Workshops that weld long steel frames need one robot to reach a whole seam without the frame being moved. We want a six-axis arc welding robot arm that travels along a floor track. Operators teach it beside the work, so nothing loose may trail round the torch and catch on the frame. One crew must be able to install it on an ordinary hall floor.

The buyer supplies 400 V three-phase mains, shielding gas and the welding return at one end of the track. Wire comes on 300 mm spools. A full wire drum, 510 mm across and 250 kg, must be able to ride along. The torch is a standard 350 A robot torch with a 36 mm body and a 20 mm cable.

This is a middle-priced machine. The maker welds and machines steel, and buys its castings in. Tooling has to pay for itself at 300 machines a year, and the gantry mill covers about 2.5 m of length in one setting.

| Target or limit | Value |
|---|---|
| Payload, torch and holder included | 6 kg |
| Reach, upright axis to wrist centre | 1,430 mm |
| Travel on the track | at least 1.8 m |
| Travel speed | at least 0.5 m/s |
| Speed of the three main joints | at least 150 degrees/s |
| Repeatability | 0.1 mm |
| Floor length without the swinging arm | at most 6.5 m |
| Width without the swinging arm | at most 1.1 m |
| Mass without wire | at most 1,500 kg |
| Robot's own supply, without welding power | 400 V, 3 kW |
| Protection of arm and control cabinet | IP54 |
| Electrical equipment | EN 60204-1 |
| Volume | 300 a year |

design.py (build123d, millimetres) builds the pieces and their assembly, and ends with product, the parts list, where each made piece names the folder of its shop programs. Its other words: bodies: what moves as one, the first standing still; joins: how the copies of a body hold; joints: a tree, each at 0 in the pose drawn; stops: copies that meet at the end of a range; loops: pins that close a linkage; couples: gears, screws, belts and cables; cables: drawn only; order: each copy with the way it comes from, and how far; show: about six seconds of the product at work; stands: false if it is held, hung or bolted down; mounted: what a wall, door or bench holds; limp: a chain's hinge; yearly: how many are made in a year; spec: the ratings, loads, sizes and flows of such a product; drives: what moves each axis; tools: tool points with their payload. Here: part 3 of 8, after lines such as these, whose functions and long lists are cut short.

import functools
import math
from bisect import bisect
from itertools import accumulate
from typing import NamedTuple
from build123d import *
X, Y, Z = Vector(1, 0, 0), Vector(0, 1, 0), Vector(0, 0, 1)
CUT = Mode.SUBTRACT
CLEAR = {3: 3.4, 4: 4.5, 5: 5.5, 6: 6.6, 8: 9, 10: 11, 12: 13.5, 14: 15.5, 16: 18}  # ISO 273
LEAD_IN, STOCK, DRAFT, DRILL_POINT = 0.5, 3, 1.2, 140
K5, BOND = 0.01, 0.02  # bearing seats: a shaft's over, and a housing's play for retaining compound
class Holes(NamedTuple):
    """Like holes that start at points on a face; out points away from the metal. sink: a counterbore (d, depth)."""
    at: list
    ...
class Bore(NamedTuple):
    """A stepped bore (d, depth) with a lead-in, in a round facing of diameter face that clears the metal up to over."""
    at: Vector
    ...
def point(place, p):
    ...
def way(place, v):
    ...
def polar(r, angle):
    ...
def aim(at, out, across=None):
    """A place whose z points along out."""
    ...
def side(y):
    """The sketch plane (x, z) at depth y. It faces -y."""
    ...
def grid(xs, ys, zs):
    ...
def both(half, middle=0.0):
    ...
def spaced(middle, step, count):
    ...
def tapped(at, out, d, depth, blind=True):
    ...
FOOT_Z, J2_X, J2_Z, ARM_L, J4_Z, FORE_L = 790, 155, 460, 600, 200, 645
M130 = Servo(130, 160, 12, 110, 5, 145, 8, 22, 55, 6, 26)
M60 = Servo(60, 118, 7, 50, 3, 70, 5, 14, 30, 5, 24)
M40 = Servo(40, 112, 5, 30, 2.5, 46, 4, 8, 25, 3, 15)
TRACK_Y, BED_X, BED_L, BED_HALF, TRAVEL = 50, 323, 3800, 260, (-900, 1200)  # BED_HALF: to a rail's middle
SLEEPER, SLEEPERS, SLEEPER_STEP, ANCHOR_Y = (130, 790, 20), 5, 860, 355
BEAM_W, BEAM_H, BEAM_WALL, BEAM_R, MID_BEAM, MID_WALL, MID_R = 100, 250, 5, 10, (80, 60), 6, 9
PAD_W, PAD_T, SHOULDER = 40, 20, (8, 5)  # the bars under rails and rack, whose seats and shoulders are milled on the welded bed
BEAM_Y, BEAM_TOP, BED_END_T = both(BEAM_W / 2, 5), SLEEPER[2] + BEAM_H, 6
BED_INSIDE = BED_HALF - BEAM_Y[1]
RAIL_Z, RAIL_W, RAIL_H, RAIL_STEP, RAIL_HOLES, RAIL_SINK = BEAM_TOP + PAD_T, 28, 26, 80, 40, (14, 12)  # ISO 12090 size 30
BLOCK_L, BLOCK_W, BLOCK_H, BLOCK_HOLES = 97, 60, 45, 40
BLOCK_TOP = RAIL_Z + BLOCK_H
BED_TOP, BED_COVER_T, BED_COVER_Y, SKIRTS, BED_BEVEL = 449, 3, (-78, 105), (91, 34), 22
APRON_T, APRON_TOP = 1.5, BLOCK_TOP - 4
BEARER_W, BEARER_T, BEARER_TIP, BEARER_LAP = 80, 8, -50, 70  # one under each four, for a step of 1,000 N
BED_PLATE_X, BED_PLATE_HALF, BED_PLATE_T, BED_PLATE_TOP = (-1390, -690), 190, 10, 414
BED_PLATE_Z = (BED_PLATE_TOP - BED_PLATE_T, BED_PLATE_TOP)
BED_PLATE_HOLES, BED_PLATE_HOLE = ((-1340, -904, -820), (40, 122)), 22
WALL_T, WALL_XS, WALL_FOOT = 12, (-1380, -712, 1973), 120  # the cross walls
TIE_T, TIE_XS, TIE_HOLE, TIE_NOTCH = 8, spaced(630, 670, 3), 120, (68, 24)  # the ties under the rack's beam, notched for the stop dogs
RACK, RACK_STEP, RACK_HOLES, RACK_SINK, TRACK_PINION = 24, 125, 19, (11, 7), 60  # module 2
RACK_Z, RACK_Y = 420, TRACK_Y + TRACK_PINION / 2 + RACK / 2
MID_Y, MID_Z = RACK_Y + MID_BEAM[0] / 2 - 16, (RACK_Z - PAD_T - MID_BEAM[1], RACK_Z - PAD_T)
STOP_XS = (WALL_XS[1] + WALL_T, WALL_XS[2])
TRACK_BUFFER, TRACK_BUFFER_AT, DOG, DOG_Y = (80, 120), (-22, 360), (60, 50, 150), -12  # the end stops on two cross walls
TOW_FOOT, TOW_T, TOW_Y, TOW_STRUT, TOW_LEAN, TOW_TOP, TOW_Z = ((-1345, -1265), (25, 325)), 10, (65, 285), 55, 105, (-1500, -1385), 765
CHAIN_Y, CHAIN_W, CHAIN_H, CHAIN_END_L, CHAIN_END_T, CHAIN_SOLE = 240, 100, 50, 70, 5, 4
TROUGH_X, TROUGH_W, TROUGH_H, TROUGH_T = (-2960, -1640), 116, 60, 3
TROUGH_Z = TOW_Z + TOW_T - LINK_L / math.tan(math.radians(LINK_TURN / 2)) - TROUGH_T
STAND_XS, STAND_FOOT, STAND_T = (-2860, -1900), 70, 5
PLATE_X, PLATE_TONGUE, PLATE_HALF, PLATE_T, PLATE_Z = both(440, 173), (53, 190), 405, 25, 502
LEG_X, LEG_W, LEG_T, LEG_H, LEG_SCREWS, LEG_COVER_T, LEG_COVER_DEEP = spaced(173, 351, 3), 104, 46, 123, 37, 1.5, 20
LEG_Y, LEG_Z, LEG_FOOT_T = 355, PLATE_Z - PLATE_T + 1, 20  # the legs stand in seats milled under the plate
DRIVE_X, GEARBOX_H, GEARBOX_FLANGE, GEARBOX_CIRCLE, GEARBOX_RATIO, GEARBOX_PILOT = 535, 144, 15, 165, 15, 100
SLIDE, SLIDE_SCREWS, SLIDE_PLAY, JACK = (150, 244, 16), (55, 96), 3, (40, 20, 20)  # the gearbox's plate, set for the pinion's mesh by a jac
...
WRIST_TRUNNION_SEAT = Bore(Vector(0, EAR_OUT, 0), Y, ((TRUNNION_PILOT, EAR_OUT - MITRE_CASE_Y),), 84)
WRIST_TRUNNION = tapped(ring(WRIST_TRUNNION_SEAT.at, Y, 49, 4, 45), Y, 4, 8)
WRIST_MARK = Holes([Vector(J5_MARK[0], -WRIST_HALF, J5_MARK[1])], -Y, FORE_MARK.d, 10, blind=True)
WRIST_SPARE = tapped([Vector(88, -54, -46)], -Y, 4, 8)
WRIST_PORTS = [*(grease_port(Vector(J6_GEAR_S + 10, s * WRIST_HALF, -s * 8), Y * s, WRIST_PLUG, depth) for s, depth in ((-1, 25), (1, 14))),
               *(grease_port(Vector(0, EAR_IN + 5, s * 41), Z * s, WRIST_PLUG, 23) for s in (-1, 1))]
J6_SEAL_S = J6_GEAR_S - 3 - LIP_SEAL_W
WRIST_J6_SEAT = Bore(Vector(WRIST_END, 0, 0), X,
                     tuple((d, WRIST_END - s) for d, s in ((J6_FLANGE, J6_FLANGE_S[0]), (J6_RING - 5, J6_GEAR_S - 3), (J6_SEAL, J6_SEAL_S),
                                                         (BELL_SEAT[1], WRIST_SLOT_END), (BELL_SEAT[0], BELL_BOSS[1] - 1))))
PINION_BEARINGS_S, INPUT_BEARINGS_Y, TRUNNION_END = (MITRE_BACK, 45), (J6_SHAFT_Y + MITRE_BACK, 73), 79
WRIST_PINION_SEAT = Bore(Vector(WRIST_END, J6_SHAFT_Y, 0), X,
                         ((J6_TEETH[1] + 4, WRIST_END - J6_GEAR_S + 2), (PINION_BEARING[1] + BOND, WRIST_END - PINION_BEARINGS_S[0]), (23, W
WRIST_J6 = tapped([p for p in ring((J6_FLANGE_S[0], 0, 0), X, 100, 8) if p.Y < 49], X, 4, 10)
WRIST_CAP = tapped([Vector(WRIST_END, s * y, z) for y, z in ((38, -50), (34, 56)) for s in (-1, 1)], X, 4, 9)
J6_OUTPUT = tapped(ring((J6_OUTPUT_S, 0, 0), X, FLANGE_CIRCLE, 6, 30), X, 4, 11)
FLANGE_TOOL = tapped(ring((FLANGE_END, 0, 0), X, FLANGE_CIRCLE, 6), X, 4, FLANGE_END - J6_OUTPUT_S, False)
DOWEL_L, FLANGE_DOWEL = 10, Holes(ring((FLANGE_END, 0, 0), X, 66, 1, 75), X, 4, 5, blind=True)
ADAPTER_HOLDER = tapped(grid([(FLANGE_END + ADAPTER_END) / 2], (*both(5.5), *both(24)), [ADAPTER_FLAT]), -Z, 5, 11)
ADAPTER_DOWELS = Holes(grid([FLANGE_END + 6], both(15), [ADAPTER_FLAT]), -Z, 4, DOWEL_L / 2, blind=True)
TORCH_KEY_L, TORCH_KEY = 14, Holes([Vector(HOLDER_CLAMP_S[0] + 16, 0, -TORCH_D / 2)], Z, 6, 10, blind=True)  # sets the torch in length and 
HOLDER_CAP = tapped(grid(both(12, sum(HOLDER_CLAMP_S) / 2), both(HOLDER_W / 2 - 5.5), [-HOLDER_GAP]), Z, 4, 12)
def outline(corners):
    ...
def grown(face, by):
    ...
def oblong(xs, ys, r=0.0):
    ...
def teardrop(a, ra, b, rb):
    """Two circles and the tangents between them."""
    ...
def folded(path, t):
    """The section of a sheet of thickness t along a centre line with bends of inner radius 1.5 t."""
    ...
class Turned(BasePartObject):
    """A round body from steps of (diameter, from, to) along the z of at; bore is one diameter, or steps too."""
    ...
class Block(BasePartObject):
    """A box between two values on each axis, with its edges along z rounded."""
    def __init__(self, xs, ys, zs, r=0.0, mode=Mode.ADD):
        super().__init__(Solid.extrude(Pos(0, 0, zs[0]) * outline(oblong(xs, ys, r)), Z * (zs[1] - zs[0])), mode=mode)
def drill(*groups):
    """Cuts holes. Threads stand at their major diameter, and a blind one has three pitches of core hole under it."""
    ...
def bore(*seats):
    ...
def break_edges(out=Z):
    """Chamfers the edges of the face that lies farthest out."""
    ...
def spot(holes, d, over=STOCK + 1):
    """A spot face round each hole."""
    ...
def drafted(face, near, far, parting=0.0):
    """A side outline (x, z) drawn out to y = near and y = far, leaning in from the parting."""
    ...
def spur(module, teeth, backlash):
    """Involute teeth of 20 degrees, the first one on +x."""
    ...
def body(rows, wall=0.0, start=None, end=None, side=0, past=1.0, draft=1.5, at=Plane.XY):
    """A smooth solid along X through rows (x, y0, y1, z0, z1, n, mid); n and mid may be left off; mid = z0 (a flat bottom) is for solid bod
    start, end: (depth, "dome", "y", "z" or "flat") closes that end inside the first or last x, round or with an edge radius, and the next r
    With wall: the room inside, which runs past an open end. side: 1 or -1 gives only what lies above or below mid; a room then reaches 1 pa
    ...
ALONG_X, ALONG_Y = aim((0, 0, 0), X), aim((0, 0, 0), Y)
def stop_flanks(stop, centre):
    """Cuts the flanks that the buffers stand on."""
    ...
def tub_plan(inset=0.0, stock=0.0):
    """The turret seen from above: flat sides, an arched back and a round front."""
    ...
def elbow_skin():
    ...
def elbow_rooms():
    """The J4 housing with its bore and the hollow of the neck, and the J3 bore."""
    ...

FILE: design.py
def make_elbow_housing():
    with BuildPart() as elbow:
        add(elbow_skin())
        add(elbow_rooms(), mode=CUT)
        split(bisect_by=Plane.YZ.offset(ELBOW_FRONT), keep=Keep.BOTTOM)
        Block((ELBOW_BACK - 10, ELBOW_BACK), (-100, 120), both(92, J4_Z), mode=CUT)
        Block((ELBOW_BACK - 10, ELBOW_SEAT_END), (-100, ELBOW_SEAT_Y), both(100, J4_Z), mode=CUT)
        bore(ELBOW_J3_SEAT, ELBOW_J3_MOTOR, ELBOW_J4_SEAT, ELBOW_BULKHEAD, ELBOW_SHAFT_ROOM, *spot(ELBOW_POSTS, 20),
             *spot(ELBOW_COVER_NECK_SCREWS, 12, 6))
        stop_flanks(J3_STOP, (0, 0))
        Turned((MARK_D, ELBOW_FRONT - J4_MARK_L, ELBOW_FRONT), at=Pos(0, J4_MARK[0], J4_Z + J4_MARK[1]) * ALONG_X, mode=CUT)
        drill(ELBOW_J3_CASE, ELBOW_J3_SCREWS, ELBOW_BRACKET, ELBOW_J4_RING, ELBOW_POSTS, ELBOW_REAR, ELBOW_COVER_RIM_SCREWS, ELBOW_COVER_NECK_SCREWS,
              ELBOW_BUFFERS[0], *ELBOW_VENT, ELBOW_MARK)
    return elbow.part


def cheek_recess(s):
    """The belt recess in the near (-1) or far (1) cheek; the far one leaves the bearing its boss."""
    recess = grown(outline(CHEEK), -CHEEK_RIM)
    if s > 0:
        recess = (recess & outline(oblong((FORE_BACK, -50), (-100, 150)))).faces()[0]
        recess = recess.fillet_2d(11, [v for v in recess.vertices() if v.X > -51])
    return recess


@functools.cache
def forearm_skin():
    with BuildPart() as forearm:
        Turned((COLLAR_D, FORE_BACK - STOCK, HUMP_FRONT - 10), at=ALONG_X)
        extrude(side(100) * outline(ARCH), 200, mode=CUT)
        add(drafted(grown(outline(CHEEK), CHEEK_OUT * math.tan(math.radians(DRAFT))), -CHEEK_OUT - STOCK, CHEEK_OUT + STOCK))
        add(drafted(outline(oblong(LID_X, (HUMP_CEILING, LID_Z + STOCK))), -LID_HALF, LID_HALF))
        fillet(forearm.edges(Select.NEW), 5)
        with BuildPart(mode=CUT):  # the sunk field of the zero scale on the collar
            with BuildSketch(Pos(COLLAR_SLOT_X) * Rot(COLLAR_SLOT_ANGLE, 0, 0) * side(-COLLAR_D / 4)):
                SlotOverall(*COLLAR_SLOT[:2], rotation=90)
            extrude(amount=COLLAR_D / 2)
            Turned((COLLAR_D - 2 * COLLAR_SLOT[2], FORE_BACK, HUMP_FRONT), at=ALONG_X, mode=CUT)
    return forearm.part


@functools.cache
def forearm_rooms():
    """The gap between the cheeks with the collar's hollow, and the motor chamber with its openings."""
    with BuildPart() as gap:
        extrude(side(CHEEK_IN) * outline([(-300, -40, 0), (90, -90, 0), (90, 150, 0), (HUMP_FRONT, 150, 0), (HUMP_FRONT, HUMP_FLOOR, 8),
                                          (-300, HUMP_FLOOR, 0)]), 2 * CHEEK_IN)
        with BuildPart():
            Turned((COLLAR_D - 2 * COLLAR_WALL, COLLAR_PLATE, -290), at=ALONG_X)
            Block((COLLAR_PLATE, -290), both(CHEEK_IN), (-90, HUMP_FLOOR), mode=Mode.INTERSECT)
    with BuildPart() as chamber:
        extrude(side(CHEEK_IN) * outline(oblong((COLLAR_PLATE, HUMP_FRONT - HUMP_WALL), (HUMP_FLOOR + HUMP_WALL, HUMP_CEILING), 5)), 2 * CHEEK_IN)
        Block((LID_X[0] + 15, LID_X[1] - 15), both(LID_HALF - 12), (HUMP_CEILING - 5, LID_Z + 20), 8)
        Block((COLLAR_PLATE + 2, COLLAR_PLATE + 32), both(22), (HUMP_FLOOR - 5, HUMP_FLOOR + HUMP_WALL + 5), 8)
    return gap.part, chamber.part


def motor_window(x):
    return outline(oblong(both(MOTOR_WINDOW[0] / 2, x), both(MOTOR_WINDOW[1] / 2, WRIST_MOTOR_Z + 4), MOTOR_WINDOW[2]))


def make_forearm():
    with BuildPart() as forearm:
        add(forearm_skin())
        add(forearm_rooms(), mode=CUT)
        Block((FORE_BACK, 100), both(CHEEK_OUT), (-100, LID_Z), mode=Mode.INTERSECT)
        for s, x in ((-1, J5_MOTOR_X), (1, J6_MOTOR_X)):
            extrude(side(s * CHEEK_FLOOR) * cheek_recess(s), 10, dir=Y * s, mode=CUT)
            extrude(side(s * (CHEEK_IN - 1)) * motor_window(x), 12, dir=Y * s, mode=CUT)
        bore(FORE_SEAT, FORE_J5_SEAT, FORE_BEARING)
        Turned((MARK_D, FORE_BACK, FORE_BACK + J4_MARK_L), at=Pos(0, *J4_MARK) * ALONG_X, mode=CUT)
        drill(FORE_J4, FORE_GUARD, *FORE_COVERS, *FORE_PLATES, FORE_J5, FORE_LID, FORE_MARK)
    return forearm.part


@functools.cache
def wrist_skin():
    return body(WRIST_ROWS, start=(WRIST_ROWS[0][4], "y"), draft=3.5)


@functools.cache
def wrist_room():
    """The cable slot between the ears, which leaves the mitre gears their case and the pinion shaft and the bell mouth their bosses, and the cored J6 bore."""
    with BuildPart() as room:
        Block((-60, WRIST_SLOT_END), both(EAR_IN), both(90), 8)
        Turned((PINION_BEARING[1] + 10, 0, WRIST_SLOT_END + 1), at=Pos(0, J6_SHAFT_Y) * ALONG_X, mode=CUT)
        Turned((MITRE_CASE_D, MITRE_CASE_Y, EAR_IN + 1), at=ALONG_Y, mode=CUT)
        Turned((*BELL_BOSS, WRIST_SLOT_END + 1), at=ALONG_X, mode=CUT)
        Turned((BELL_SEAT[0] - 2 * STOCK, BELL_BOSS[1] - 5, J6_FLANGE_S[0] + STOCK), (J6_FLANGE - 2 * STOCK, J6_FLANGE_S[0] + STOCK, WRIST_END + 25), at=ALONG_X)
    return room.part

def make_wrist_body():
    with BuildPart() as wrist:
        add(wrist_skin())
        add(wrist_room(), mode=CUT)
        split(bisect_by=Plane.YZ.offset(WRIST_END), keep=Keep.BOTTOM)
        bore(WRIST_J5_SEAT, WRIST_J5_SPOT, WRIST_TRUNNION_SEAT, WRIST_J6_SEAT, WRIST_PINION_SEAT, *spot(WRIST_SPARE, 6))
        drill(WRIST_J5, WRIST_TRUNNION, WRIST_J6, WRIST_CAP, WRIST_MARK, WRIST_SPARE, *(holes for port in WRIST_PORTS for holes in port))
    return wrist.part


# ---- Covers

COWL = aim((COWL_MIDDLE[0], ELBOW_SEAT_Y, COWL_MIDDLE[1]), -Y, radial(COWL_ANGLE))


def snout_place():
    """The middle of the harness outlet, looking out."""
    back, belly, sides, _ = COWL_ROWS[-1]
    back, belly = (Vector(a, -sum(sides) / 2, h) for a, h in (back, belly))
    return COWL * aim((back + belly) / 2, (belly - back).normalized().cross(Y), Y)


def cowl(wall=0):
    """The elbow cover's dome, from the stock under its rim; with a wall, the room in it."""
    rim = [point(COWL.inverse(), (x, ELBOW_SEAT_Y + ELBOW_COVER_STOCK, z)) for x, z in ELBOW_COVER_RIM]
    low, high = (Vector(pick(p.X for p in rim), pick(p.Y for p in rim)) for pick in (min, max))
    shape = [Vector((2 * p.X - low.X - high.X) / (high.X - low.X), (2 * p.Y - low.Y - high.Y) / (high.Y - low.Y)) for p in rim]
    rings = [rim]
    for back, belly, sides, roundness in COWL_ROWS:
        back, belly = (Vector(a, -sum(sides) / 2, h) for a, h in (back, belly))
        blended = [p + (p.normalized() - p) * roundness for p in shape]
        rings.append([(back + belly) / 2 + (belly - back) / 2 * p.X + Y * ((sides[1] - sides[0]) / 2 * p.Y) for p in blended])
    if wall:
        def inward(k, j):
            across, onward = rings[k][(j + 1) % len(rim)] - rings[k][j - 1], rings[min(k + 1, len(rings) - 1)][j] - rings[max(k - 1, 0)][j]
            return across.cross(onward).normalized()

        def at_end(k, out, by, more):
            return [p + (inward(k, j) - out * inward(k, j).dot(out)).normalized() * (wall + more) + out * by for j, p in enumerate(rings[k])]

        rings = [at_end(0, -Z, 1, 0.5), *([p + inward(k, j) * wall for j, p in enumerate(rings[k])] for k in range(1, len(COWL_ROWS))),
                 at_end(len(COWL_ROWS), way(COWL.inverse() * snout_place(), Z), -SNOUT_DEEP, 2.5)]
    return COWL * Solid.make_loft([Wire([Edge.make_spline(points, periodic=True, parameters=list(range(len(rim) + 1)))]) for points in rings])


@functools.cache
def elbow_cover_casting():
    """The cover's skin, with stock on its joint face, and its room."""
    rim, neck, stock = ELBOW_COVER_RIM_SCREWS, ELBOW_COVER_NECK_SCREWS, ELBOW_COVER_STOCK
    r, pockets = ELBOW_COVER_POCKET / 2, [Plane(p, x_dir=X if p in neck.at else Z * (p.Z - J4_Z), z_dir=-Y) for p in rim.at + neck.at]
    lip = outline(oblong((ELBOW_BACK - COVER_T, 90), (J4_Z - 50, HOUSING_MOUTH[1]), 4))  # meets the rear plate
    with BuildPart() as skin:
        add(cowl())
        extrude(side(ELBOW_SEAT_Y + stock) * lip, stock + SHELL, taper=DRAFT)
        for at in pockets:
            extrude(at.offset(ELBOW_COVER_FLOOR + stock) * teardrop((0, 0), r, (20, 0), r + 2), 120, taper=-DRAFT, mode=CUT)
    with BuildPart() as saddle:  # clears the round neck of the housing
        add(body([(x, a - 1, b + 1, c - 1, d + 1, n, m) for x, a, b, c, d, n, m in HOUSING_ROWS], at=side(0)))
        Block((ELBOW_SEAT_END - 10, ELBOW_FRONT), both(2 * SHELL, ELBOW_SEAT_Y), both(100, J4_Z))
        split(bisect_by=Plane.YZ.offset(ELBOW_SEAT_END - 0.5), keep=Keep.TOP)
        add(skin.part, mode=Mode.INTERSECT)
    with BuildPart() as room:
        add(cowl(SHELL))
        Turned((SNOUT_BORE, -SNOUT_DEEP - 1, 1), at=snout_place())
        for at in pockets:
            extrude(at.offset(-stock) * teardrop((0, 0), r + SHELL, (20, 0), r + SHELL + 2), 120, taper=-DRAFT, mode=CUT)
        add(saddle.part)
        for p in neck.at:
            Turned((11, -stock, 12), at=aim(p, -Y), mode=CUT)
    return skin.part, room.part


ELBOW_COVER_FEET = [Bore(p - Y * ELBOW_COVER_RELIEF, Y, (), 12) for p in ELBOW_COVER_NECK_SCREWS.at]  # relieved, so that the rim bears first
ELBOW_COVER_HOLES = [h.clearance(60, (10, 60 - ELBOW_COVER_FLOOR)) for h in (ELBOW_COVER_RIM_SCREWS, ELBOW_COVER_NECK_SCREWS)]


def make_elbow_cover():
    skin, room = elbow_cover_casting()
    with BuildPart() as cover:
        add(skin)
        add(room, mode=CUT)
        split(bisect_by=side(ELBOW_SEAT_Y), keep=Keep.TOP)
        bore(*ELBOW_COVER_FEET)
        drill(*ELBOW_COVER_HOLES)
    return cover.part


@functools.cache
def forearm_cover_casting():
    """The near cover's skin and its room."""
    joint, height = side(FORE_COVER_STOCK - CHEEK_OUT), FORE_COVER_STOCK + FORE_COVER_H
    with BuildPart() as skin:
        extrude(joint * outline(CHEEK), height, taper=DRAFT)
        fillet(skin.faces().sort_by(Axis.Y)[0].edges(), FORE_COVER_R)
    with BuildPart() as room:
        extrude(joint.offset(-1) * grown(outline(CHEEK), -FORE_COVER_WALL), height + 1 - FORE_COVER_WALL, taper=DRAFT)
        fillet(room.faces().sort_by(Axis.Y)[0].edges(), FORE_COVER_R - FORE_COVER_WALL)
        for p, out in forearm_cover_notches(-1):
            extrude(Plane(p + Y * (STOCK + 1), x_dir=out, z_dir=-Y) * teardrop((0, 0), 7, (8, 0), 10), height, mode=CUT)
    return skin.part, room.part


def forearm_cover_notches(s):
    """Each screw on the joint face, and the way from it out to the rim."""
    rim = (side(s * CHEEK_OUT) * outline(CHEEK)).outer_wire()
    return [(p, (rim.closest_points(p)[0] - p).normalized()) for p in FORE_COVERS[s > 0].at]


@functools.cache
def make_near_forearm_cover():
    (skin, room), (width, floor) = forearm_cover_casting(), FORE_COVER_NOTCH
    with BuildPart() as cover:
        add(skin)
        add(room, mode=CUT)
        split(bisect_by=side(-CHEEK_OUT), keep=Keep.TOP)
        for p, out in forearm_cover_notches(-1):
            extrude(Plane(p - Y * floor, x_dir=out, z_dir=-Y) * teardrop((0, 0), width / 2, (12, 0), width / 2), FORE_COVER_H, mode=CUT)
        drill(FORE_COVERS[0].clearance(floor))
    return cover.part


def make_far_forearm_cover():
    with BuildPart() as cover:
        add(mirror(make_near_forearm_cover(), Plane.XZ, mode=Mode.PRIVATE))
    return cover.part


def flat(face, thickness):
    """A sheet that lies on the plane of its face."""
    with BuildPart() as sheet:
        extrude(face, thickness)
    return sheet.part


def make_turret_side_cover():
    with BuildPart() as cover:
        with BuildSketch(side(-TUB_HALF)):
            add(outline(SIDE_COVER))
            for at, d in ((CONDUIT_GLAND, LOOM_GLAND), (GREASE_INLET, 10)):
                with Locations(at):
                    Circle(d / 2 + 0.25, mode=CUT)
        extrude(amount=COVER_T)
        drill(TURRET_SIDE.clearance(COVER_T), TURRET_CLIP.clearance(COVER_T))
    return cover.part


def make_turret_top_cover():
    plan = tub_plan()
    with BuildPart() as cover:
        extrude(Pos(0, 0, TUB_TOP) * plan, COVER_T)
        split(bisect_by=Plane.YZ.offset(TOP_COVER_X), keep=Keep.BOTTOM)
        drill(TURRET_TOP.clearance(COVER_T))
    return cover.part


def make_spool_bracket():
    with BuildPart() as bracket:
        extrude(side(TUB_HALF + SPOOL_PLATE_T) * outline(SPOOL_PLATE), SPOOL_PLATE_T)
        drill(TURRET_SPOOL.clearance(SPOOL_PLATE_T), SPOOL_SCREWS)
    return bracket.part


def welding_hole(at):
    """Cuts the hole for a welding connector from a sketch, with the notch that keeps it from turning."""
    add(Pos(at) * Face(Wire.make_circle(WELDING_THREAD / 2 + 0.25)), mode=CUT)
    add(Pos(at) * outline(oblong((0, WELDING_KEY[0] + 0.3), both(WELDING_KEY[1] / 2 + 0.2))), mode=CUT)


def make_connector_plate():
    with BuildPart() as plate:
        with BuildSketch(side(BOX_Y + BOX_PLATE_T)):
            add(outline(oblong(both(BOX_W / 2), (1, BOX_H), 4)))
            with Locations(POWER):
                RectangleRounded(*POWER_HOLE, 2, mode=CUT)
            welding_hole(WELDING_INLET)
            for at, d in ((PLUG, PLUG_HOLE), (FEEDER_INLET, FEEDER_THREAD + 0.5), (GAS_INLET, LEAD_GLAND + 0.5), ((BATTERY_LEAD_X, BOARD_Z), 10)):
                with Locations(at):
                    Circle(d / 2, mode=CUT)
        extrude(amount=BOX_PLATE_T)
        drill(BASE_BOX.clearance(BOX_PLATE_T), BOX_PLUG, BOX_POWER, BOX_BOARD, BOX_BATTERY)
    return plate.part


def make_battery_board():
    with BuildPart() as board:
        with BuildSketch():
            Rectangle(*BOARD[:2])
            with GridLocations(*BOARD_HOLES, 2, 2):
                Circle(1.6, mode=CUT)
        extrude(amount=BOARD[2])
    return board.part


def make_elbow_rear_plate():
    low, high = HOUSING_ROWS[0][1:3]
    with BuildPart() as plate:
        with BuildSketch(Plane.YZ.offset(ELBOW_BACK - COVER_T)):
            add(outline([(ELBOW_SEAT_Y + 1, low, 24), (107, low, 50), (107, high, 50), (ELBOW_SEAT_Y + 1, high, 24)]))
            with Locations((0, J4_Z), (J4_MOTOR.Y, J4_Z)):  # for the torch cable's plug and the J4 motor's encoder
                Circle(REAR_HOLE / 2, mode=CUT)
            with Locations(REAR_GLANDS):
                Circle(LEAD_GLAND / 2 + 0.25, mode=CUT)
            with Locations(REAR_WELDING):
                Circle(LOOM_GLAND / 2 + 0.25, mode=CUT)
        extrude(amount=COVER_T)
        drill(ELBOW_REAR.clearance(COVER_T))
    return plate.part


def make_j4_motor_plate():
    y, (post_y, post_z) = J4_MOTOR.Y, J4_POSTS
    with BuildPart() as plate:
        with BuildSketch(Plane.YZ.offset(J4_MOTOR.X)):
            add(outline([(y + a, J4_Z + b, 6) for a, b in ((-32, -32), (-20, -55), (6, -55), (32, -30), (32, 30), (6, 55), (-20, 55), (-32, 32))]))
            with Locations((y, J4_Z)):
                Circle(M60.pilot / 2 + 0.1, mode=CUT)
            with Locations([(post_y, z) for z in both(post_z, J4_Z)]):
                SlotOverall(CLEAR[5] + 4, CLEAR[5], mode=CUT)
        extrude(amount=J4_PLATE_T)
        drill(J4_PLATE_MOTOR)
    return plate.part


WRIST_PLATE_MOTOR = motor_holes(M40, Location(), WRIST_PLATE[2], False)


def make_wrist_motor_plate():
    with BuildPart() as plate:
        with BuildSketch():
            RectangleRounded(WRIST_PLATE[1], WRIST_PLATE[0], 5)
            Circle(M40.pilot / 2 + 0.1, mode=CUT)
            with Locations([(0, y) for y in both(WRIST_PLATE_SCREWS)]):
                SlotOverall(CLEAR[4] + 3, CLEAR[4], rotation=90, mode=CUT)
        extrude(amount=WRIST_PLATE[2])
        drill(WRIST_PLATE_MOTOR)
    return plate.part


def make_forearm_lid():
    with BuildPart() as lid:
        Block(LID_X, both(LID_HALF), (LID_Z, LID_Z + LID_T), 5)
        drill(FORE_LID.clearance(LID_T))
    return lid.part


def make_wrist_cap():
    low, high = WRIST_ROWS[-1][3:5]
    with BuildPart() as cap:
        with BuildSketch(Plane.YZ.offset(WRIST_END)):
            add(outline([(1 - WRIST_HALF, low + 1, 38), (WRIST_HALF - 1, low + 1, 38), (WRIST_HALF - 1, high - 1, 52), (1 - WRIST_HALF, high - 1, 52)]))
            Circle(J6_RING / 2 + 1, mode=CUT)
            with Locations((J6_RING / 2, 0)):
                SlotOverall(2 * J6_MARK, J6_MARK, mode=CUT)
        extrude(amount=WRIST_CAP_T)
        drill(WRIST_CAP.clearance(WRIST_CAP_T))
    return cap.part


BRACKET_BEND_Z, FEEDER_SLOT = BRACKET_Z - 2.5 * BRACKET_T, (FEEDER_SCREWS.d + 2 * FEEDER_SLIDE, FEEDER_SCREWS.d)
BRACKET_WEB = [(BRACKET_X[0], BRACKET_BEND_Z, 0), (BRACKET_X[0], 84, 10), (-88, -54, 20), (-43, -54, 5), (-43, 45, 4), (-10, 45, 4), (-10, 72, 6),
               (BRACKET_X[1], 84, 10), (BRACKET_X[1], BRACKET_BEND_Z, 0)]


def make_feeder_bracket():
    web, shelf = J3_RING_Y[1] + BRACKET_T / 2, BRACKET_Z - BRACKET_T / 2
    with BuildPart() as bracket:
        with BuildSketch(side(J3_RING_Y[1] + BRACKET_T)):
            add(outline(BRACKET_WEB))
            with Locations(BRACKET_HOLE[:2]):
                Circle(BRACKET_HOLE[2] / 2, mode=CUT)
        extrude(amount=BRACKET_T)
        extrude(Plane.YZ.offset(BRACKET_X[0]) * folded([(web, BRACKET_BEND_Z - 5), (web, shelf), (BRACKET_SHELF_Y, shelf)], BRACKET_T),
                BRACKET_X[1] - BRACKET_X[0])
        with BuildSketch(Plane.XY.offset(BRACKET_Z - BRACKET_T)), Locations([(p.X, p.Y) for p in FEEDER_SCREWS.at]):
            SlotOverall(*FEEDER_SLOT)
        extrude(amount=BRACKET_T, mode=CUT)
        drill(ELBOW_BRACKET.clearance(BRACKET_T))
    return bracket.part


# ---- Turned pieces and gears, each about its own z

def keyway(motor, zs):
    Block((0, motor.shaft / 2 + motor.key / 2), both(motor.key / 2), zs, mode=CUT)


def shaft_flat(z, d=8):
    Block((-d, FLAT_DEEP - d / 2), both(d), both(FLAT_W / 2, z), mode=CUT)


def set_screw_hole(d, radius, bore, z, out=-X):
    return tapped([out * radius + Z * z], out, d, radius - bore / 2, False)


TUBE_TOP = J1_MOTOR.Z - 1
CABLE_TUBE = ((TUBE_D, TUBE_FOOT, TUBE_TOP - TUBE_FLANGE_T), (TUBE_FLANGE, TUBE_TOP - TUBE_FLANGE_T, TUBE_TOP))
J1_PINION_SET = set_screw_hole(6, J1_PINION[1][0] / 2, M130.shaft, 29)
J1_SEAL_Z = J1_GEAR_Z + 7
J1_WHEEL = ((J1_MODULE * (J1_TEETH[0] + 2), J1_GEAR_Z, J1_GEAR_Z + J1_FACE), (J1_BEARING[0] + 5, J1_GEAR_Z + J1_FACE, J1_CEILING),
            (J1_BEARING[0] + K5, J1_CEILING, J1_CEILING + J1_BEARING[2]))
J1_WHEEL_BORE = ((J1_HUB, J1_GEAR_Z, J1_SEAL_Z + LIP_SEAL_W), (J1_BORE, J1_SEAL_Z + LIP_SEAL_W, J1_WHEEL[2][2]))
STOP_PIN = ((STOP_SOCKET[0] - 2 * BOND, J1_STOP_Z - STOP_SOCKET[1] + 1, J1_STOP_Z), (STOP_SOCKET[0] + 2, J1_STOP_Z, J1_STOP_Z + 4),
            (STOP_SOCKET[0] - 2, J1_STOP_Z + 4, STOP_SLEEVE[2]), STOP_SLEEVE[1:])
J4_TUBE = ((J4_TUBE_D, J4_TUBE_X, J4_FLANGE_X[1]), (J4_TUBE_HUB[0], J4_FLANGE_X[1], J4_FLANGE_X[1] + J4_TUBE_HUB[1]),
           (J4_TUBE_HUB[2], J4_FLANGE_X[1] + J4_TUBE_HUB[1], COLLAR_PLATE + FORE_L))
J6_TUBE = ((J6_TUBE_D, J6_TUBE_S, J6_OUTPUT_S - 3), (FLANGE_BORE - BOND, J6_OUTPUT_S - 3, J6_OUTPUT_S + 5))
J6_WHEEL = ((J6_TEETH[0] + 2, J6_GEAR_S, J6_GEAR_S + J6_FACE), (46, J6_GEAR_S + J6_FACE, J6_FLANGE_S[0] - 2))
J6_WHEEL_SET = set_screw_hole(4, J6_WHEEL[1][0] / 2, J6_HUB, J6_GEAR_S + J6_FACE + 4.5)
PINION_SHAFT = ((8, 9, MITRE_BACK), (PINION_BEARING[0] + K5, MITRE_BACK, J6_GEAR_S - 2), (14, J6_GEAR_S - 2, J6_GEAR_S),
                (J6_TEETH[1] + 2, J6_GEAR_S, J6_GEAR_S + J6_FACE))
PINION_SPACER, PINION_SPACER_BORE = ((14, PINION_BEARINGS_S[0] + PINION_BEARING[2], PINION_BEARINGS_S[1]),), 10.1
INPUT_SHAFT = ((8, J6_SHAFT_Y + 9, INPUT_BEARINGS_Y[0]), (INPUT_BEARING[0] + K5, INPUT_BEARINGS_Y[0], TRUNNION_END), (INPUT_COLLAR, TRUNNION_END, PULLEY_Y),
               (8, PULLEY_Y, PULLEY_Y + 12))
# The tracks of the two fast lip seals are induction hardened and plunge ground to DIN 3760: diameter, from, to and hardened depth
SEAL_TRACK_HRC, J1_SEAL_TRACK = 55, (TUBE_D, *both(8, J1_SEAL_Z + LIP_SEAL_W / 2), 0.7)
INPUT_SEAL_TRACK = (INPUT_COLLAR, *both(LIP_SEAL_W / 2, (TRUNNION_END + PULLEY_Y) / 2), 1)
TRUNNION = ((TRUNNION_PILOT - 0.04, EAR_OUT - 3, EAR_OUT), (TRUNNION_D + 5, EAR_OUT, TRUNNION_BEARING_Y), (TRUNNION_D + K5, TRUNNION_BEARING_Y, TRUNNION_END),
            (INPUT_SEAL_BOSS, TRUNNION_END, TRUNNION_END + LIP_SEAL_W))
TRUNNION_BORE = ((INPUT_BEARING[1] + BOND, EAR_OUT - 3, INPUT_BEARINGS_Y[0] + INPUT_BEARING[2]),
                 (19, INPUT_BEARINGS_Y[0] + INPUT_BEARING[2], INPUT_BEARINGS_Y[1]), (INPUT_BEARING[1] + BOND, INPUT_BEARINGS_Y[1], TRUNNION_END),
                 (INPUT_SEAL, *TRUNNION[-1][1:]))
BELL = ((BELL_SEAT[0] - 0.3, BELL_S, WRIST_SLOT_END), (BELL_SEAT[1] - 0.3, WRIST_SLOT_END, J6_SEAL_S - 0.3))
BELL_THROAT_S, BELL_RECESS = J6_TUBE_S - 0.7, J6_TUBE_D + 1
BELL_MOUTH = BELL_BORE + 2 * (BELL_R - math.sqrt(BELL_R ** 2 - (BELL_THROAT_S - BELL_S) ** 2))
TRUNNION_SCREWS = WRIST_TRUNNION.clearance(TRUNNION_END - EAR_OUT, (7.6, 6.5)).moved(ALONG_Y.inverse())
TOOL_FLANGE = ((FLANGE_PILOT - 0.04, J6_OUTPUT_S - 3, J6_OUTPUT_S), (FLANGE_D, J6_OUTPUT_S, FLANGE_END))
TOOL_FLANGE_BORE = ((FLANGE_BORE, *J6_TUBE[1][1:]), (J6_TUBE_BORE + 1, J6_TUBE[1][2], FLANGE_END - 4), (FLANGE_PILOT, FLANGE_END - 4, FLANGE_END))
TOOL_FLANGE_HOLES = [h.moved(ALONG_X.inverse()) for h in (J6_OUTPUT.clearance(FLANGE_END - J6_OUTPUT_S, (8, 5)), FLANGE_TOOL, FLANGE_DOWEL)]
ADAPTER_PILOT, ADAPTER_R = (FLANGE_PILOT - 0.04, FLANGE_END - 3, FLANGE_END), FLANGE_D / 2 - 1
ADAPTER_HOLES = [h.moved(ALONG_X.inverse())
                 for h in (FLANGE_TOOL.clearance(ADAPTER_END - FLANGE_END, (8, 5)), ADAPTER_HOLDER, FLANGE_DOWEL._replace(out=-X, d=4.1, depth=5.4), ADAPTER_DOWELS)]
FLANGE_MARK = Vector(FLANGE_D / 2 + 0.5, 0)
MITRE_SET_S = MITRE_BACK - 8
INPUT_FLATS = (J6_SHAFT_Y + MITRE_SET_S, PULLEY_Y + 6)
J1_BACKLASH, J6_BACKLASH = 0.1, 0.08


def make_cable_tube():
    with BuildPart() as tube:
        Turned(*CABLE_TUBE, bore=TUBE_BORE, lead=1)
        drill(TURRET_TUBE_SCREWS.clearance(TUBE_FLANGE_T))
    return tube.part


def make_j4_cable_tube():
    with BuildPart() as tube:
        Turned(*J4_TUBE, bore=J4_TUBE_BORE, lead=LEAD_IN)
    return tube.part


def guard_flange():
    return outline(oblong(both(GUARD_FLANGE[0] / 2), both(GUARD_FLANGE[1] / 2), 8))


def make_j4_cable_guide():
    seat, groove, (mouth, deep) = J4_TUBE[-1][2], WRIST_LEAD_D + 0.4, GUIDE_MOUTH
    end, rise = seat + GUARD_FLANGE[2], GUIDE_D / 2 + groove / 2 - LEAD_R
    with BuildPart() as guide:
        Turned((GUIDE_D, GUIDE_X, end), lead=LEAD_IN)
        extrude(Pos(0, 0, seat) * guard_flange(), GUARD_FLANGE[2])
        for d, drop, x in ((mouth, 0, GUIDE_X), (mouth, 0, GUIDE_X + deep), (GUIDE_BORE, GUIDE_DROP, J4_TUBE_X - GUIDE_RAMP), (GUIDE_BORE, GUIDE_DROP, end)):
            with BuildSketch(Plane.XY.offset(x)), Locations((0, -drop)):
                Circle(d / 2)
        loft(ruled=True, mode=CUT)
        for angle in LEAD_ANGLES:
            slot = Pos(0, 0, J4_TUBE_X) * Rot(0, 0, angle) * teardrop((LEAD_R, 0), groove / 2, (2 * LEAD_R, 0), groove / 2)
            extrude(slot, end - J4_TUBE_X, mode=CUT)
            add(Solid.extrude(slot, Vector(*polar(rise, angle), -GUIDE_RAMP) * 1.2), mode=CUT)
        drill(GUARD_SCREWS.clearance(GUARD_FLANGE[2]).moved(J4_AT.inverse() * Pos(FORE_L, 0, J4_Z)))
    return guide.part


def make_bell_mouth():
    with BuildPart() as bell:
        Turned(*BELL, lead=LEAD_IN)
        with BuildSketch(Plane.XZ):
            with BuildLine():
                RadiusArc((BELL_MOUTH / 2, BELL_S), (BELL_BORE / 2, BELL_THROAT_S), BELL_R)
                Polyline((BELL_BORE / 2, BELL_THROAT_S), (0, BELL_THROAT_S), (0, BELL_S), (BELL_MOUTH / 2, BELL_S))
            make_face()
        revolve(axis=Axis.Z, mode=CUT)
        Turned((BELL_RECESS, BELL_THROAT_S, J6_SEAL_S), mode=CUT)
    return bell.part


def make_j6_cable_tube():
    with BuildPart() as tube:
        Turned(*J6_TUBE, bore=J6_TUBE_BORE, lead=LEAD_IN)
    return tube.part


def make_stop_pin():
    with BuildPart() as pin:
        Turned(*STOP_PIN, lead=LEAD_IN)
    return pin.part


def make_j1_wheel():
    with BuildPart() as wheel:
        extrude(Pos(0, 0, J1_GEAR_Z) * spur(J1_MODULE, J1_TEETH[0], J1_BACKLASH), J1_FACE)
        Turned(*J1_WHEEL[1:])
        Turned((J1_WHEEL[0][0] + 1, *J1_WHEEL[0][1:]), *J1_WHEEL[1:], bore=J1_WHEEL_BORE, lead=LEAD_IN, mode=Mode.INTERSECT)
        drill(J1_WHEEL_SCREWS)
    return wheel.part


def make_j1_pinion():
    with BuildPart() as pinion:
        extrude(spur(J1_MODULE, J1_TEETH[1], J1_BACKLASH), J1_PINION[0][2])
        Turned(J1_PINION[1])
        Turned((J1_PINION[0][0] + 1, *J1_PINION[0][1:]), J1_PINION[1], bore=M130.shaft, lead=LEAD_IN, mode=Mode.INTERSECT)
        keyway(M130, (0, J1_PINION[1][2]))
        drill(J1_PINION_SET)
    return pinion.part


def make_j6_wheel():
    with BuildPart() as wheel:
        extrude(Pos(0, 0, J6_GEAR_S) * spur(1, J6_TEETH[0], J6_BACKLASH), J6_FACE)
        Turned(J6_WHEEL[1])
        Turned((J6_WHEEL[0][0] + 1, *J6_WHEEL[0][1:]), J6_WHEEL[1], bore=J6_HUB, lead=0.3, mode=Mode.INTERSECT)
        drill(J6_WHEEL_SET)
    return wheel.part


def make_j6_pinion_shaft():
    with BuildPart() as shaft:
        Turned(*PINION_SHAFT[:3], (20, J6_GEAR_S, J6_GEAR_S + 1), lead=0.3)
        extrude(Pos(0, 0, J6_GEAR_S) * spur(1, J6_TEETH[1], J6_BACKLASH), J6_FACE)
        shaft_flat(MITRE_SET_S)
    return shaft.part


def make_bearing_spacer():
    with BuildPart() as spacer:
        Turned(*PINION_SPACER, bore=PINION_SPACER_BORE, lead=0.3)
    return spacer.part


def make_j6_input_shaft():
    with BuildPart() as shaft:
        Turned(*INPUT_SHAFT, lead=0.3)
        for z in INPUT_FLATS:
            shaft_flat(z)
    return shaft.part


def make_trunnion():
    with BuildPart() as trunnion:
        Turned(*TRUNNION, bore=TRUNNION_BORE, lead=LEAD_IN)
        drill(TRUNNION_SCREWS)
    return trunnion.part


def make_tool_flange():
    with BuildPart() as flange:
        Turned(*TOOL_FLANGE, bore=TOOL_FLANGE_BORE, lead=LEAD_IN)
        Turned((J6_MARK, J6_OUTPUT_S, J6_OUTPUT_S + J6_MARK), at=Pos(FLANGE_MARK), mode=CUT)
        drill(*TOOL_FLANGE_HOLES)
    return flange.part

def adapter_outline():
    """Round, but squared off below to a flat as wide as the holder."""
    half = HOLDER_W / 2
    with BuildSketch() as plan:
        with BuildLine():
            ThreePointArc((ADAPTER_R, 0), (0, ADAPTER_R), (-ADAPTER_R, 0))
            Polyline((-ADAPTER_R, 0), (-half, ADAPTER_FLAT), (half, ADAPTER_FLAT), (ADAPTER_R, 0))
        make_face()
    return plan.face()


def make_torch_adapter():
    with BuildPart() as adapter:
        extrude(Pos(0, 0, FLANGE_END) * adapter_outline(), ADAPTER_END - FLANGE_END, dir=Z)
        Turned(ADAPTER_PILOT)
        Turned(ADAPTER_PILOT, (2 * FLANGE_D, FLANGE_END, ADAPTER_END), bore=FLANGE_BORE, lead=LEAD_IN, mode=Mode.INTERSECT)
        drill(*ADAPTER_HOLES)
    return adapter.part


HOLDER_BACK, TORCH_CLAMP_SCREWS = ADAPTER_FLAT - HOLDER_T, HOLDER_CAP.clearance(CAP_H + HOLDER_GAP, (8, 5.5))
HOLDER_DOWELS = ADAPTER_DOWELS.shifted(HOLDER_T, depth=HOLDER_T, blind=False)
HOLDER = [(FLANGE_END + 1, HOLDER_BACK, 0), (HOLDER_CLAMP_S[1] - 26, HOLDER_BACK, 0), (HOLDER_CLAMP_S[1], -24, 0), (HOLDER_CLAMP_S[1], -HOLDER_GAP, 0),
          (HOLDER_CLAMP_S[0], -HOLDER_GAP, 0), (HOLDER_CLAMP_S[0], ADAPTER_FLAT, 11), (FLANGE_END + 1, ADAPTER_FLAT, 0)]


def make_torch_holder():
    with BuildPart() as holder:
        extrude(side(HOLDER_W / 2) * outline(HOLDER), HOLDER_W)
        Turned((TORCH_D, *HOLDER_CLAMP_S), at=ALONG_X, mode=CUT)
        drill(ADAPTER_HOLDER.clearance(HOLDER_T), HOLDER_CAP, HOLDER_DOWELS, TORCH_KEY)
    return holder.part


def make_torch_clamp():
    with BuildPart() as clamp:
        Block(HOLDER_CLAMP_S, both(HOLDER_W / 2), (HOLDER_GAP, CAP_H))
        Turned((TORCH_D, *HOLDER_CLAMP_S), at=ALONG_X, mode=CUT)
        drill(TORCH_CLAMP_SCREWS)
    return clamp.part


# ---- Track, carriage and pedestal

def box_tube(plane, xs, ys, wall, r, length):
    with BuildSketch(plane) as tube:
        add(outline(oblong(xs, ys, r)))
        add(grown(outline(oblong(xs, ys, r)), -wall), mode=CUT)
    return flat(tube.sketch, length)


def make_side_beam():
    tube = box_tube(Plane.YZ.offset(-BED_L / 2), BEAM_Y, (SLEEPER[2], BEAM_TOP), BEAM_WALL, BEAM_R, BED_L)
    with BuildPart() as beam:
        add(tube)
        drill(BEAM_BEARERS)
    return beam.part


def make_bed_apron():
    return flat(side(BEAM_Y[0]) * outline(oblong(both(BED_L / 2), (SLEEPER[2] + BEAM_R, APRON_TOP), 3)), APRON_T)


def make_rack_beam():
    return box_tube(Plane.YZ.offset(STOP_XS[0]), both(MID_BEAM[0] / 2, MID_Y), MID_Z, MID_WALL, MID_R, STOP_XS[1] - STOP_XS[0])


RAIL_PAD_STEP, RAIL_EDGE = RAIL_STEP * RAIL_HOLES / 2, -RAIL_W / 2  # two pads in line, as the gantry takes half the bed at a time
RAIL_PAD_X, RAIL_PAD_HOLES = both(RAIL_PAD_STEP / 2 - 1), BEAM_RAIL._replace(at=grid(spaced(0, RAIL_STEP, RAIL_HOLES // 2), [0], [RAIL_Z]))
RACK_PAD_X, RACK_EDGE = both(RACK_STEP * RACK_HOLES / 2, RACK_X), RACK_Y + RACK / 2
RACK_PAD_Y = both(PAD_W / 2, RACK_EDGE - RACK + 2 + PAD_W / 2)


def make_rail_pad():
    low = RAIL_EDGE - SHOULDER[0]
    with BuildPart() as pad:
        Block(RAIL_PAD_X, (low, low + PAD_W), (BEAM_TOP, RAIL_Z))
        Block(RAIL_PAD_X, (low, RAIL_EDGE), (RAIL_Z, RAIL_Z + SHOULDER[1]))
        drill(RAIL_PAD_HOLES)
    return pad.part


def make_rack_pad():
    with BuildPart() as pad:
        Block(RACK_PAD_X, RACK_PAD_Y, (RACK_Z - PAD_T, RACK_Z))
        Block(RACK_PAD_X, (RACK_EDGE, RACK_PAD_Y[1]), (RACK_Z, RACK_Z + SHOULDER[1]))
        drill(BEAM_RACK)
    return pad.part


def make_sleeper():
    with BuildPart() as sleeper:
        with BuildSketch():
            RectangleRounded(*SLEEPER[:2], 10)
            with GridLocations(1, 2 * ANCHOR_Y, 1, 2):
                Circle(11, mode=CUT)  # M20 floor anchors
        extrude(amount=SLEEPER[2])
        drill(SLEEPER_JACKS)
    return sleeper.part


def bed_end_face():
    return Plane.YZ * outline(oblong(both(BED_HALF - BEAM_Y[0] - 3), (SLEEPER[2] + 3, BED_TOP - 4), 8))


def make_bed_end():
    with BuildPart() as end:
        extrude(bed_end_face(), BED_END_T)
        break_edges(-X)
        drill(END_EARTH, END_VENTS)
    return end.part


def make_cross_wall():
    with BuildPart() as wall:
        extrude(Plane.YZ * outline(oblong(both(BED_INSIDE), (WALL_FOOT, BED_PLATE_Z[0]), 4)), WALL_T)
        drill(END_BUFFER, WALL_TOP)
    return wall.part


def make_cross_tie():
    with BuildPart() as tie:
        with BuildSketch(Plane.YZ.offset(-TIE_T / 2)):
            add(outline(oblong(both(BED_INSIDE), (WALL_FOOT, MID_Z[0]), 4)))
            add(outline(oblong(both(TIE_NOTCH[0] / 2, DOG_Y), both(TIE_NOTCH[1], MID_Z[0]), 6)), mode=CUT)
            with Locations((-MID_BEAM[0], (WALL_FOOT + MID_Z[0]) / 2)):
                Circle(TIE_HOLE / 2, mode=CUT)
        extrude(amount=TIE_T)
    return tie.part


def make_bed_plate():
    with BuildPart() as plate:
        Block(BED_PLATE_X, both(BED_PLATE_HALF), BED_PLATE_Z, 5)
        drill(Holes(grid(*BED_PLATE_HOLES, BED_PLATE_Z[1:]), Z, BED_PLATE_HOLE, BED_PLATE_T), BED_PLATE_SCREWS.clearance(BED_PLATE_T))
    return plate.part


def make_stop_dog():
    with BuildPart() as dog:
        Block(both(DOG[0] / 2), both(DOG[1] / 2), (-DOG[2], 0))
    return dog.part


BED_COVER_HOLES = [BEAM_COVER.clearance(BED_COVER_T), BEAM_MARK.shifted(BED_COVER_T, d=2 * MARK_D, depth=BED_COVER_T)]
BED_COVER = [(BED_COVER_Y[k] + inset + (0.5 - k) * BED_COVER_T, BED_TOP + BED_COVER_T - drop) for k, inset, drop in (
    (0, 0, SKIRTS[0]), (0, 0, BED_BEVEL + BED_COVER_T / 2), (0, BED_BEVEL, BED_COVER_T / 2), (1, 0, BED_COVER_T / 2), (1, 0, SKIRTS[1]))]
BEARER = [(BEAM_Y[1] + BEARER_T / 2, BEAM_TOP - BEARER_LAP), (BEAM_Y[1] + BEARER_T / 2, BED_TOP - BEARER_T / 2), (BEARER_TIP, BED_TOP - BEARER_T / 2)]


def make_bed_cover():
    with BuildPart() as cover:
        extrude(Plane.YZ.offset(-BED_L / 2) * folded(BED_COVER, BED_COVER_T), BED_L)
        drill(*BED_COVER_HOLES)
    return cover.part


def make_cover_bearer():
    with BuildPart() as bearer:
        extrude(Plane.YZ.offset(-BEARER_W / 2) * folded(BEARER, BEARER_T), BEARER_W)
        drill(BEARER_COVER, BEAM_MARK, BEARER_FOOT.clearance(BEARER_T))
    return bearer.part


def make_carriage_leg():
    with BuildPart() as leg:
        Block(both(LEG_W / 2), (-LEG_T, 0), (LEG_Z - LEG_H, LEG_Z))
        drill(LEG_TOP, LEG_UNDER, *LEG_SIDES)
    return leg.part


LEG_FOOT_Y, LEG_FOOT_HOLES = (-LEG_T, LEG_Y - BED_HALF + BLOCK_W / 2 + 4), (LEG_BLOCK, LEG_UNDER.clearance(LEG_FOOT_T))


def make_leg_foot():
    with BuildPart() as foot:
        Block(both(LEG_W / 2), LEG_FOOT_Y, (BLOCK_TOP, BLOCK_TOP + LEG_FOOT_T))
        drill(*LEG_FOOT_HOLES)
    return foot.part


LEG_COVER_Z = (BLOCK_TOP, PLATE_Z - PLATE_T - 1)
LEG_COVER = [(s * (LEG_W + LEG_COVER_T) / 2, y)
             for s, y in ((-1, LEG_COVER_DEEP - LEG_T - 3), (-1, -LEG_T - 3), (1, -LEG_T - 3), (1, LEG_COVER_DEEP - LEG_T - 3))]


def make_leg_cover():
    with BuildPart() as cover:
        extrude(Pos(0, 0, LEG_COVER_Z[0]) * folded(LEG_COVER, LEG_COVER_T), LEG_COVER_Z[1] - LEG_COVER_Z[0])
        drill(*(h.clearance(LEG_COVER_T) for h in LEG_SIDES))
    return cover.part


def plate_outline():
    tongue, half = PLATE_TONGUE
    right = [(0, -PLATE_HALF, 5), (0, -half, 12), (tongue, -half, 12), (tongue, half, 12), (0, half, 12), (0, PLATE_HALF, 5)]
    return outline([(end + s * x, TRACK_Y + s * y, r) for s, end in ((1, PLATE_X[1]), (-1, PLATE_X[0])) for x, y, r in right])


PLATE_HOLES = (PLATE_LEGS, PLATE_PEDESTAL, *PLATE_DECKS, PLATE_SLIDE, PLATE_DUCT, PLATE_LUBE, PLATE_OIL, PLATE_JUNCTION, PLATE_SPARE, PLATE_SMALL, PLATE_EARTH,
               PLATE_MAINS)
LEG_SEAT_Y, PINION_HOLE = LEG_Y - 3, 80


def make_carriage_plate():
    with BuildPart() as plate:
        extrude(Pos(0, 0, PLATE_Z - PLATE_T) * plate_outline(), PLATE_T)
        break_edges()
        Turned((OIL_HOLE_D, PLATE_Z - PLATE_T, PLATE_Z), at=Pos(OIL_HOLE), mode=CUT)
        Turned((PINION_HOLE, PLATE_Z - PLATE_T, PLATE_Z), at=Pos(DRIVE_X, TRACK_Y), mode=CUT)
        for s in (-1, 1):
            Block(PLATE_X, sorted((TRACK_Y + s * LEG_SEAT_Y, TRACK_Y + s * PLATE_HALF)), (PLATE_Z - PLATE_T, LEG_Z), mode=CUT)
        drill(*PLATE_HOLES, PLATE_DOWELS, PLATE_MARK)
    return plate.part


def slide_outline():
    with BuildSketch() as plan, Locations((DRIVE_X, TRACK_Y)):
        RectangleRounded(*SLIDE[:2], 8)
        Circle(GEARBOX_PILOT / 2 - 2, mode=CUT)
        with GridLocations(*(2 * half for half in SLIDE_SCREWS), 2, 2):
            SlotOverall(CLEAR[12] + 2 * SLIDE_PLAY, CLEAR[12], rotation=90, mode=CUT)
    return plan.face()


def make_gearbox_plate():
    with BuildPart() as plate:
        extrude(Pos(0, 0, PLATE_Z) * slide_outline(), SLIDE[2])
        bore(SLIDE_PILOT)
        drill(SLIDE_GEARBOX)
    return plate.part


def make_jack_block():
    with BuildPart() as block:
        Block(both(JACK[0] / 2, DRIVE_X), (JACK_Y - JACK[1], JACK_Y), (PLATE_Z, PLATE_Z + JACK[2]))
        drill(JACK_THREAD)
    return block.part


def deck_outline(inner, outer, tongue=()):
    notch, half = math.copysign(DECK_NOTCH[0], outer - inner), DECK_NOTCH[1]
    corners = [(x, TRACK_Y + y, r) for x, y, r in ((outer, -DECK_HALF, 20), (inner, -DECK_HALF, 20), (inner, -half, 10), (inner + notch, -half, 10),
                                                   (inner + notch, half, 10), (inner, half, 10), (inner, DECK_HALF, 20), (outer, DECK_HALF, 20))]
    return outline([*corners, *tongue])


def drum_deck_outline():
    """With a tongue for the tow bracket, and the hole under the drum."""
    root, tip, near, far = DRUM_DECK_X[0], TOW_FOOT[0][0], TOW_FOOT[1][0] - 10, TOW_FOOT[1][1] + 10
    with BuildSketch() as deck:
        add(deck_outline(*DRUM_DECK_X[::-1], [(root, far, 10), (tip, far, 4), (tip, near, 4), (root, near, 10)]))
        with Locations((DRUM_X, DRUM_Y)):
            Circle(DECK_HOLE / 2, mode=CUT)
    return deck.face()


def make_drum_deck():
    with BuildPart() as deck:
        extrude(Pos(0, 0, PLATE_Z) * drum_deck_outline(), DECK_T)
        break_edges()
        drill(PLATE_DECKS[0].clearance(DECK_T), TOW_SCREWS, DRUM_EARTH, DECK_SPARE)
    return deck.part


def make_supply_deck():
    with BuildPart() as deck:
        extrude(Pos(0, 0, PLATE_Z) * deck_outline(*SUPPLY_DECK_X), DECK_T)
        break_edges()
        drill(PLATE_DECKS[1].clearance(DECK_T), DECK_CABINET, DECK_SKIDS, DECK_WELDER, SUPPLY_EARTH)
    return deck.part


TOW_FOOT_Z = PLATE_Z + DECK_T


def make_tow_foot():
    with BuildPart() as foot:
        Block(*TOW_FOOT, (TOW_FOOT_Z, TOW_FOOT_Z + TOW_T), 4)
        drill(TOW_SCREWS.clearance(TOW_T))
    return foot.part


def make_tow_strut():
    x, low = TOW_FOOT[0][0] + 2, TOW_FOOT_Z + TOW_T
    return flat(side(TOW_T / 2) * outline([(x, low, 0), (x + TOW_STRUT, low, 0), (x + TOW_STRUT - TOW_LEAN, TOW_Z, 0), (x - TOW_LEAN, TOW_Z, 0)]), TOW_T)


def make_tow_plate():
    with BuildPart() as plate:
        Block(TOW_TOP, (TOW_Y[0] - 15, TOW_Y[1] + 15), (TOW_Z, TOW_Z + TOW_T), 4)
        drill(TOW_CHAIN)
    return plate.part


STAND = [(STAND_FOOT, STAND_T / 2), (0, STAND_T / 2), (0, TROUGH_Z - STAND_T / 2), (STAND_FOOT, TROUGH_Z - STAND_T / 2)]
TROUGH = [(CHAIN_Y + s * TROUGH_W / 2, TROUGH_Z + z) for s, z in ((-1, TROUGH_H), (-1, TROUGH_T / 2), (1, TROUGH_T / 2), (1, TROUGH_H))]


def make_chain_trough():
    with BuildPart() as trough:
        extrude(Plane.YZ.offset(TROUGH_X[0]) * folded(TROUGH, TROUGH_T), TROUGH_X[1] - TROUGH_X[0])
        drill(TROUGH_CHAIN, TROUGH_EARTH)
    return trough.part


def make_trough_stand():
    with BuildPart() as stand:
        extrude(side(CHAIN_Y + CHAIN_W / 2) * folded(STAND, STAND_T), CHAIN_W)
        drill(STAND_ANCHORS)
    return stand.part


def rib(end, knee, length):
    (start, notch), (deep, shallow) = RIB_NOTCH, RIB_H
    return flat(side(RIB_T / 2) * outline([(0, 0, 0), (0, -deep, 2), (start, -deep, 2), (start, -notch, 4), (end, -notch, 4), (end, -deep, 2),
                                           (knee, -deep, RIB_KNEE_R), (length, -shallow, 20), (length, 0, 0)]), RIB_T)


def make_drum_deck_rib():
    return rib(*DRUM_RIB)


def make_deck_rib():
    return rib(*SUPPLY_RIB)


def make_thrust_lug():
    root, low = RIB_Y + RIB_T / 2 - THRUST_Y, THRUST_Z - PLATE_Z - LUG[1] / 2
    with BuildPart() as lug:
        extrude(Plane.YZ.offset(-LUG[2] / 2) * outline([(root, low + LUG[1], 0), (root, low, 0), (root + LUG[0], low, 6), (root + LUG[0], low + LUG[1], 6)]), LUG[2])
        drill(LUG_THREAD)
    return lug.part


def make_drum_hoop():
    with BuildPart() as hoop:
        Turned((HOOP_D, 0, HOOP_BAR[0]), bore=HOOP_D - 2 * HOOP_BAR[1])
    return hoop.part


def make_drum_upright():
    return flat(Plane.YZ.offset(-HOOP_BAR[1] / 2) * outline(oblong(both(HOOP_BAR[0] / 2), (HOOP_BAR[0], HOOP_TOP - HOOP_BAR[0]))), HOOP_BAR[1])


DUCT = [(DUCT_X + s * x, PLATE_Z + z) for s in (-1, 1) for x, z in ((DUCT_W / 2 + DUCT_LIP, DUCT_T / 2), (DUCT_W / 2, DUCT_T / 2), (DUCT_W / 2, DUCT_H))[::-s]]
LUBE_BEND_Z, LUBE_BAR_Y, LUBE_BAR_Z = PLATE_Z + 2.5 * LUBE_BRACKET_T, both(LUBE_BAR[0] / 2, LUBE_Y), both(LUBE_BAR[1] / 2, PLATE_Z + LUBE_SCREW_Z)
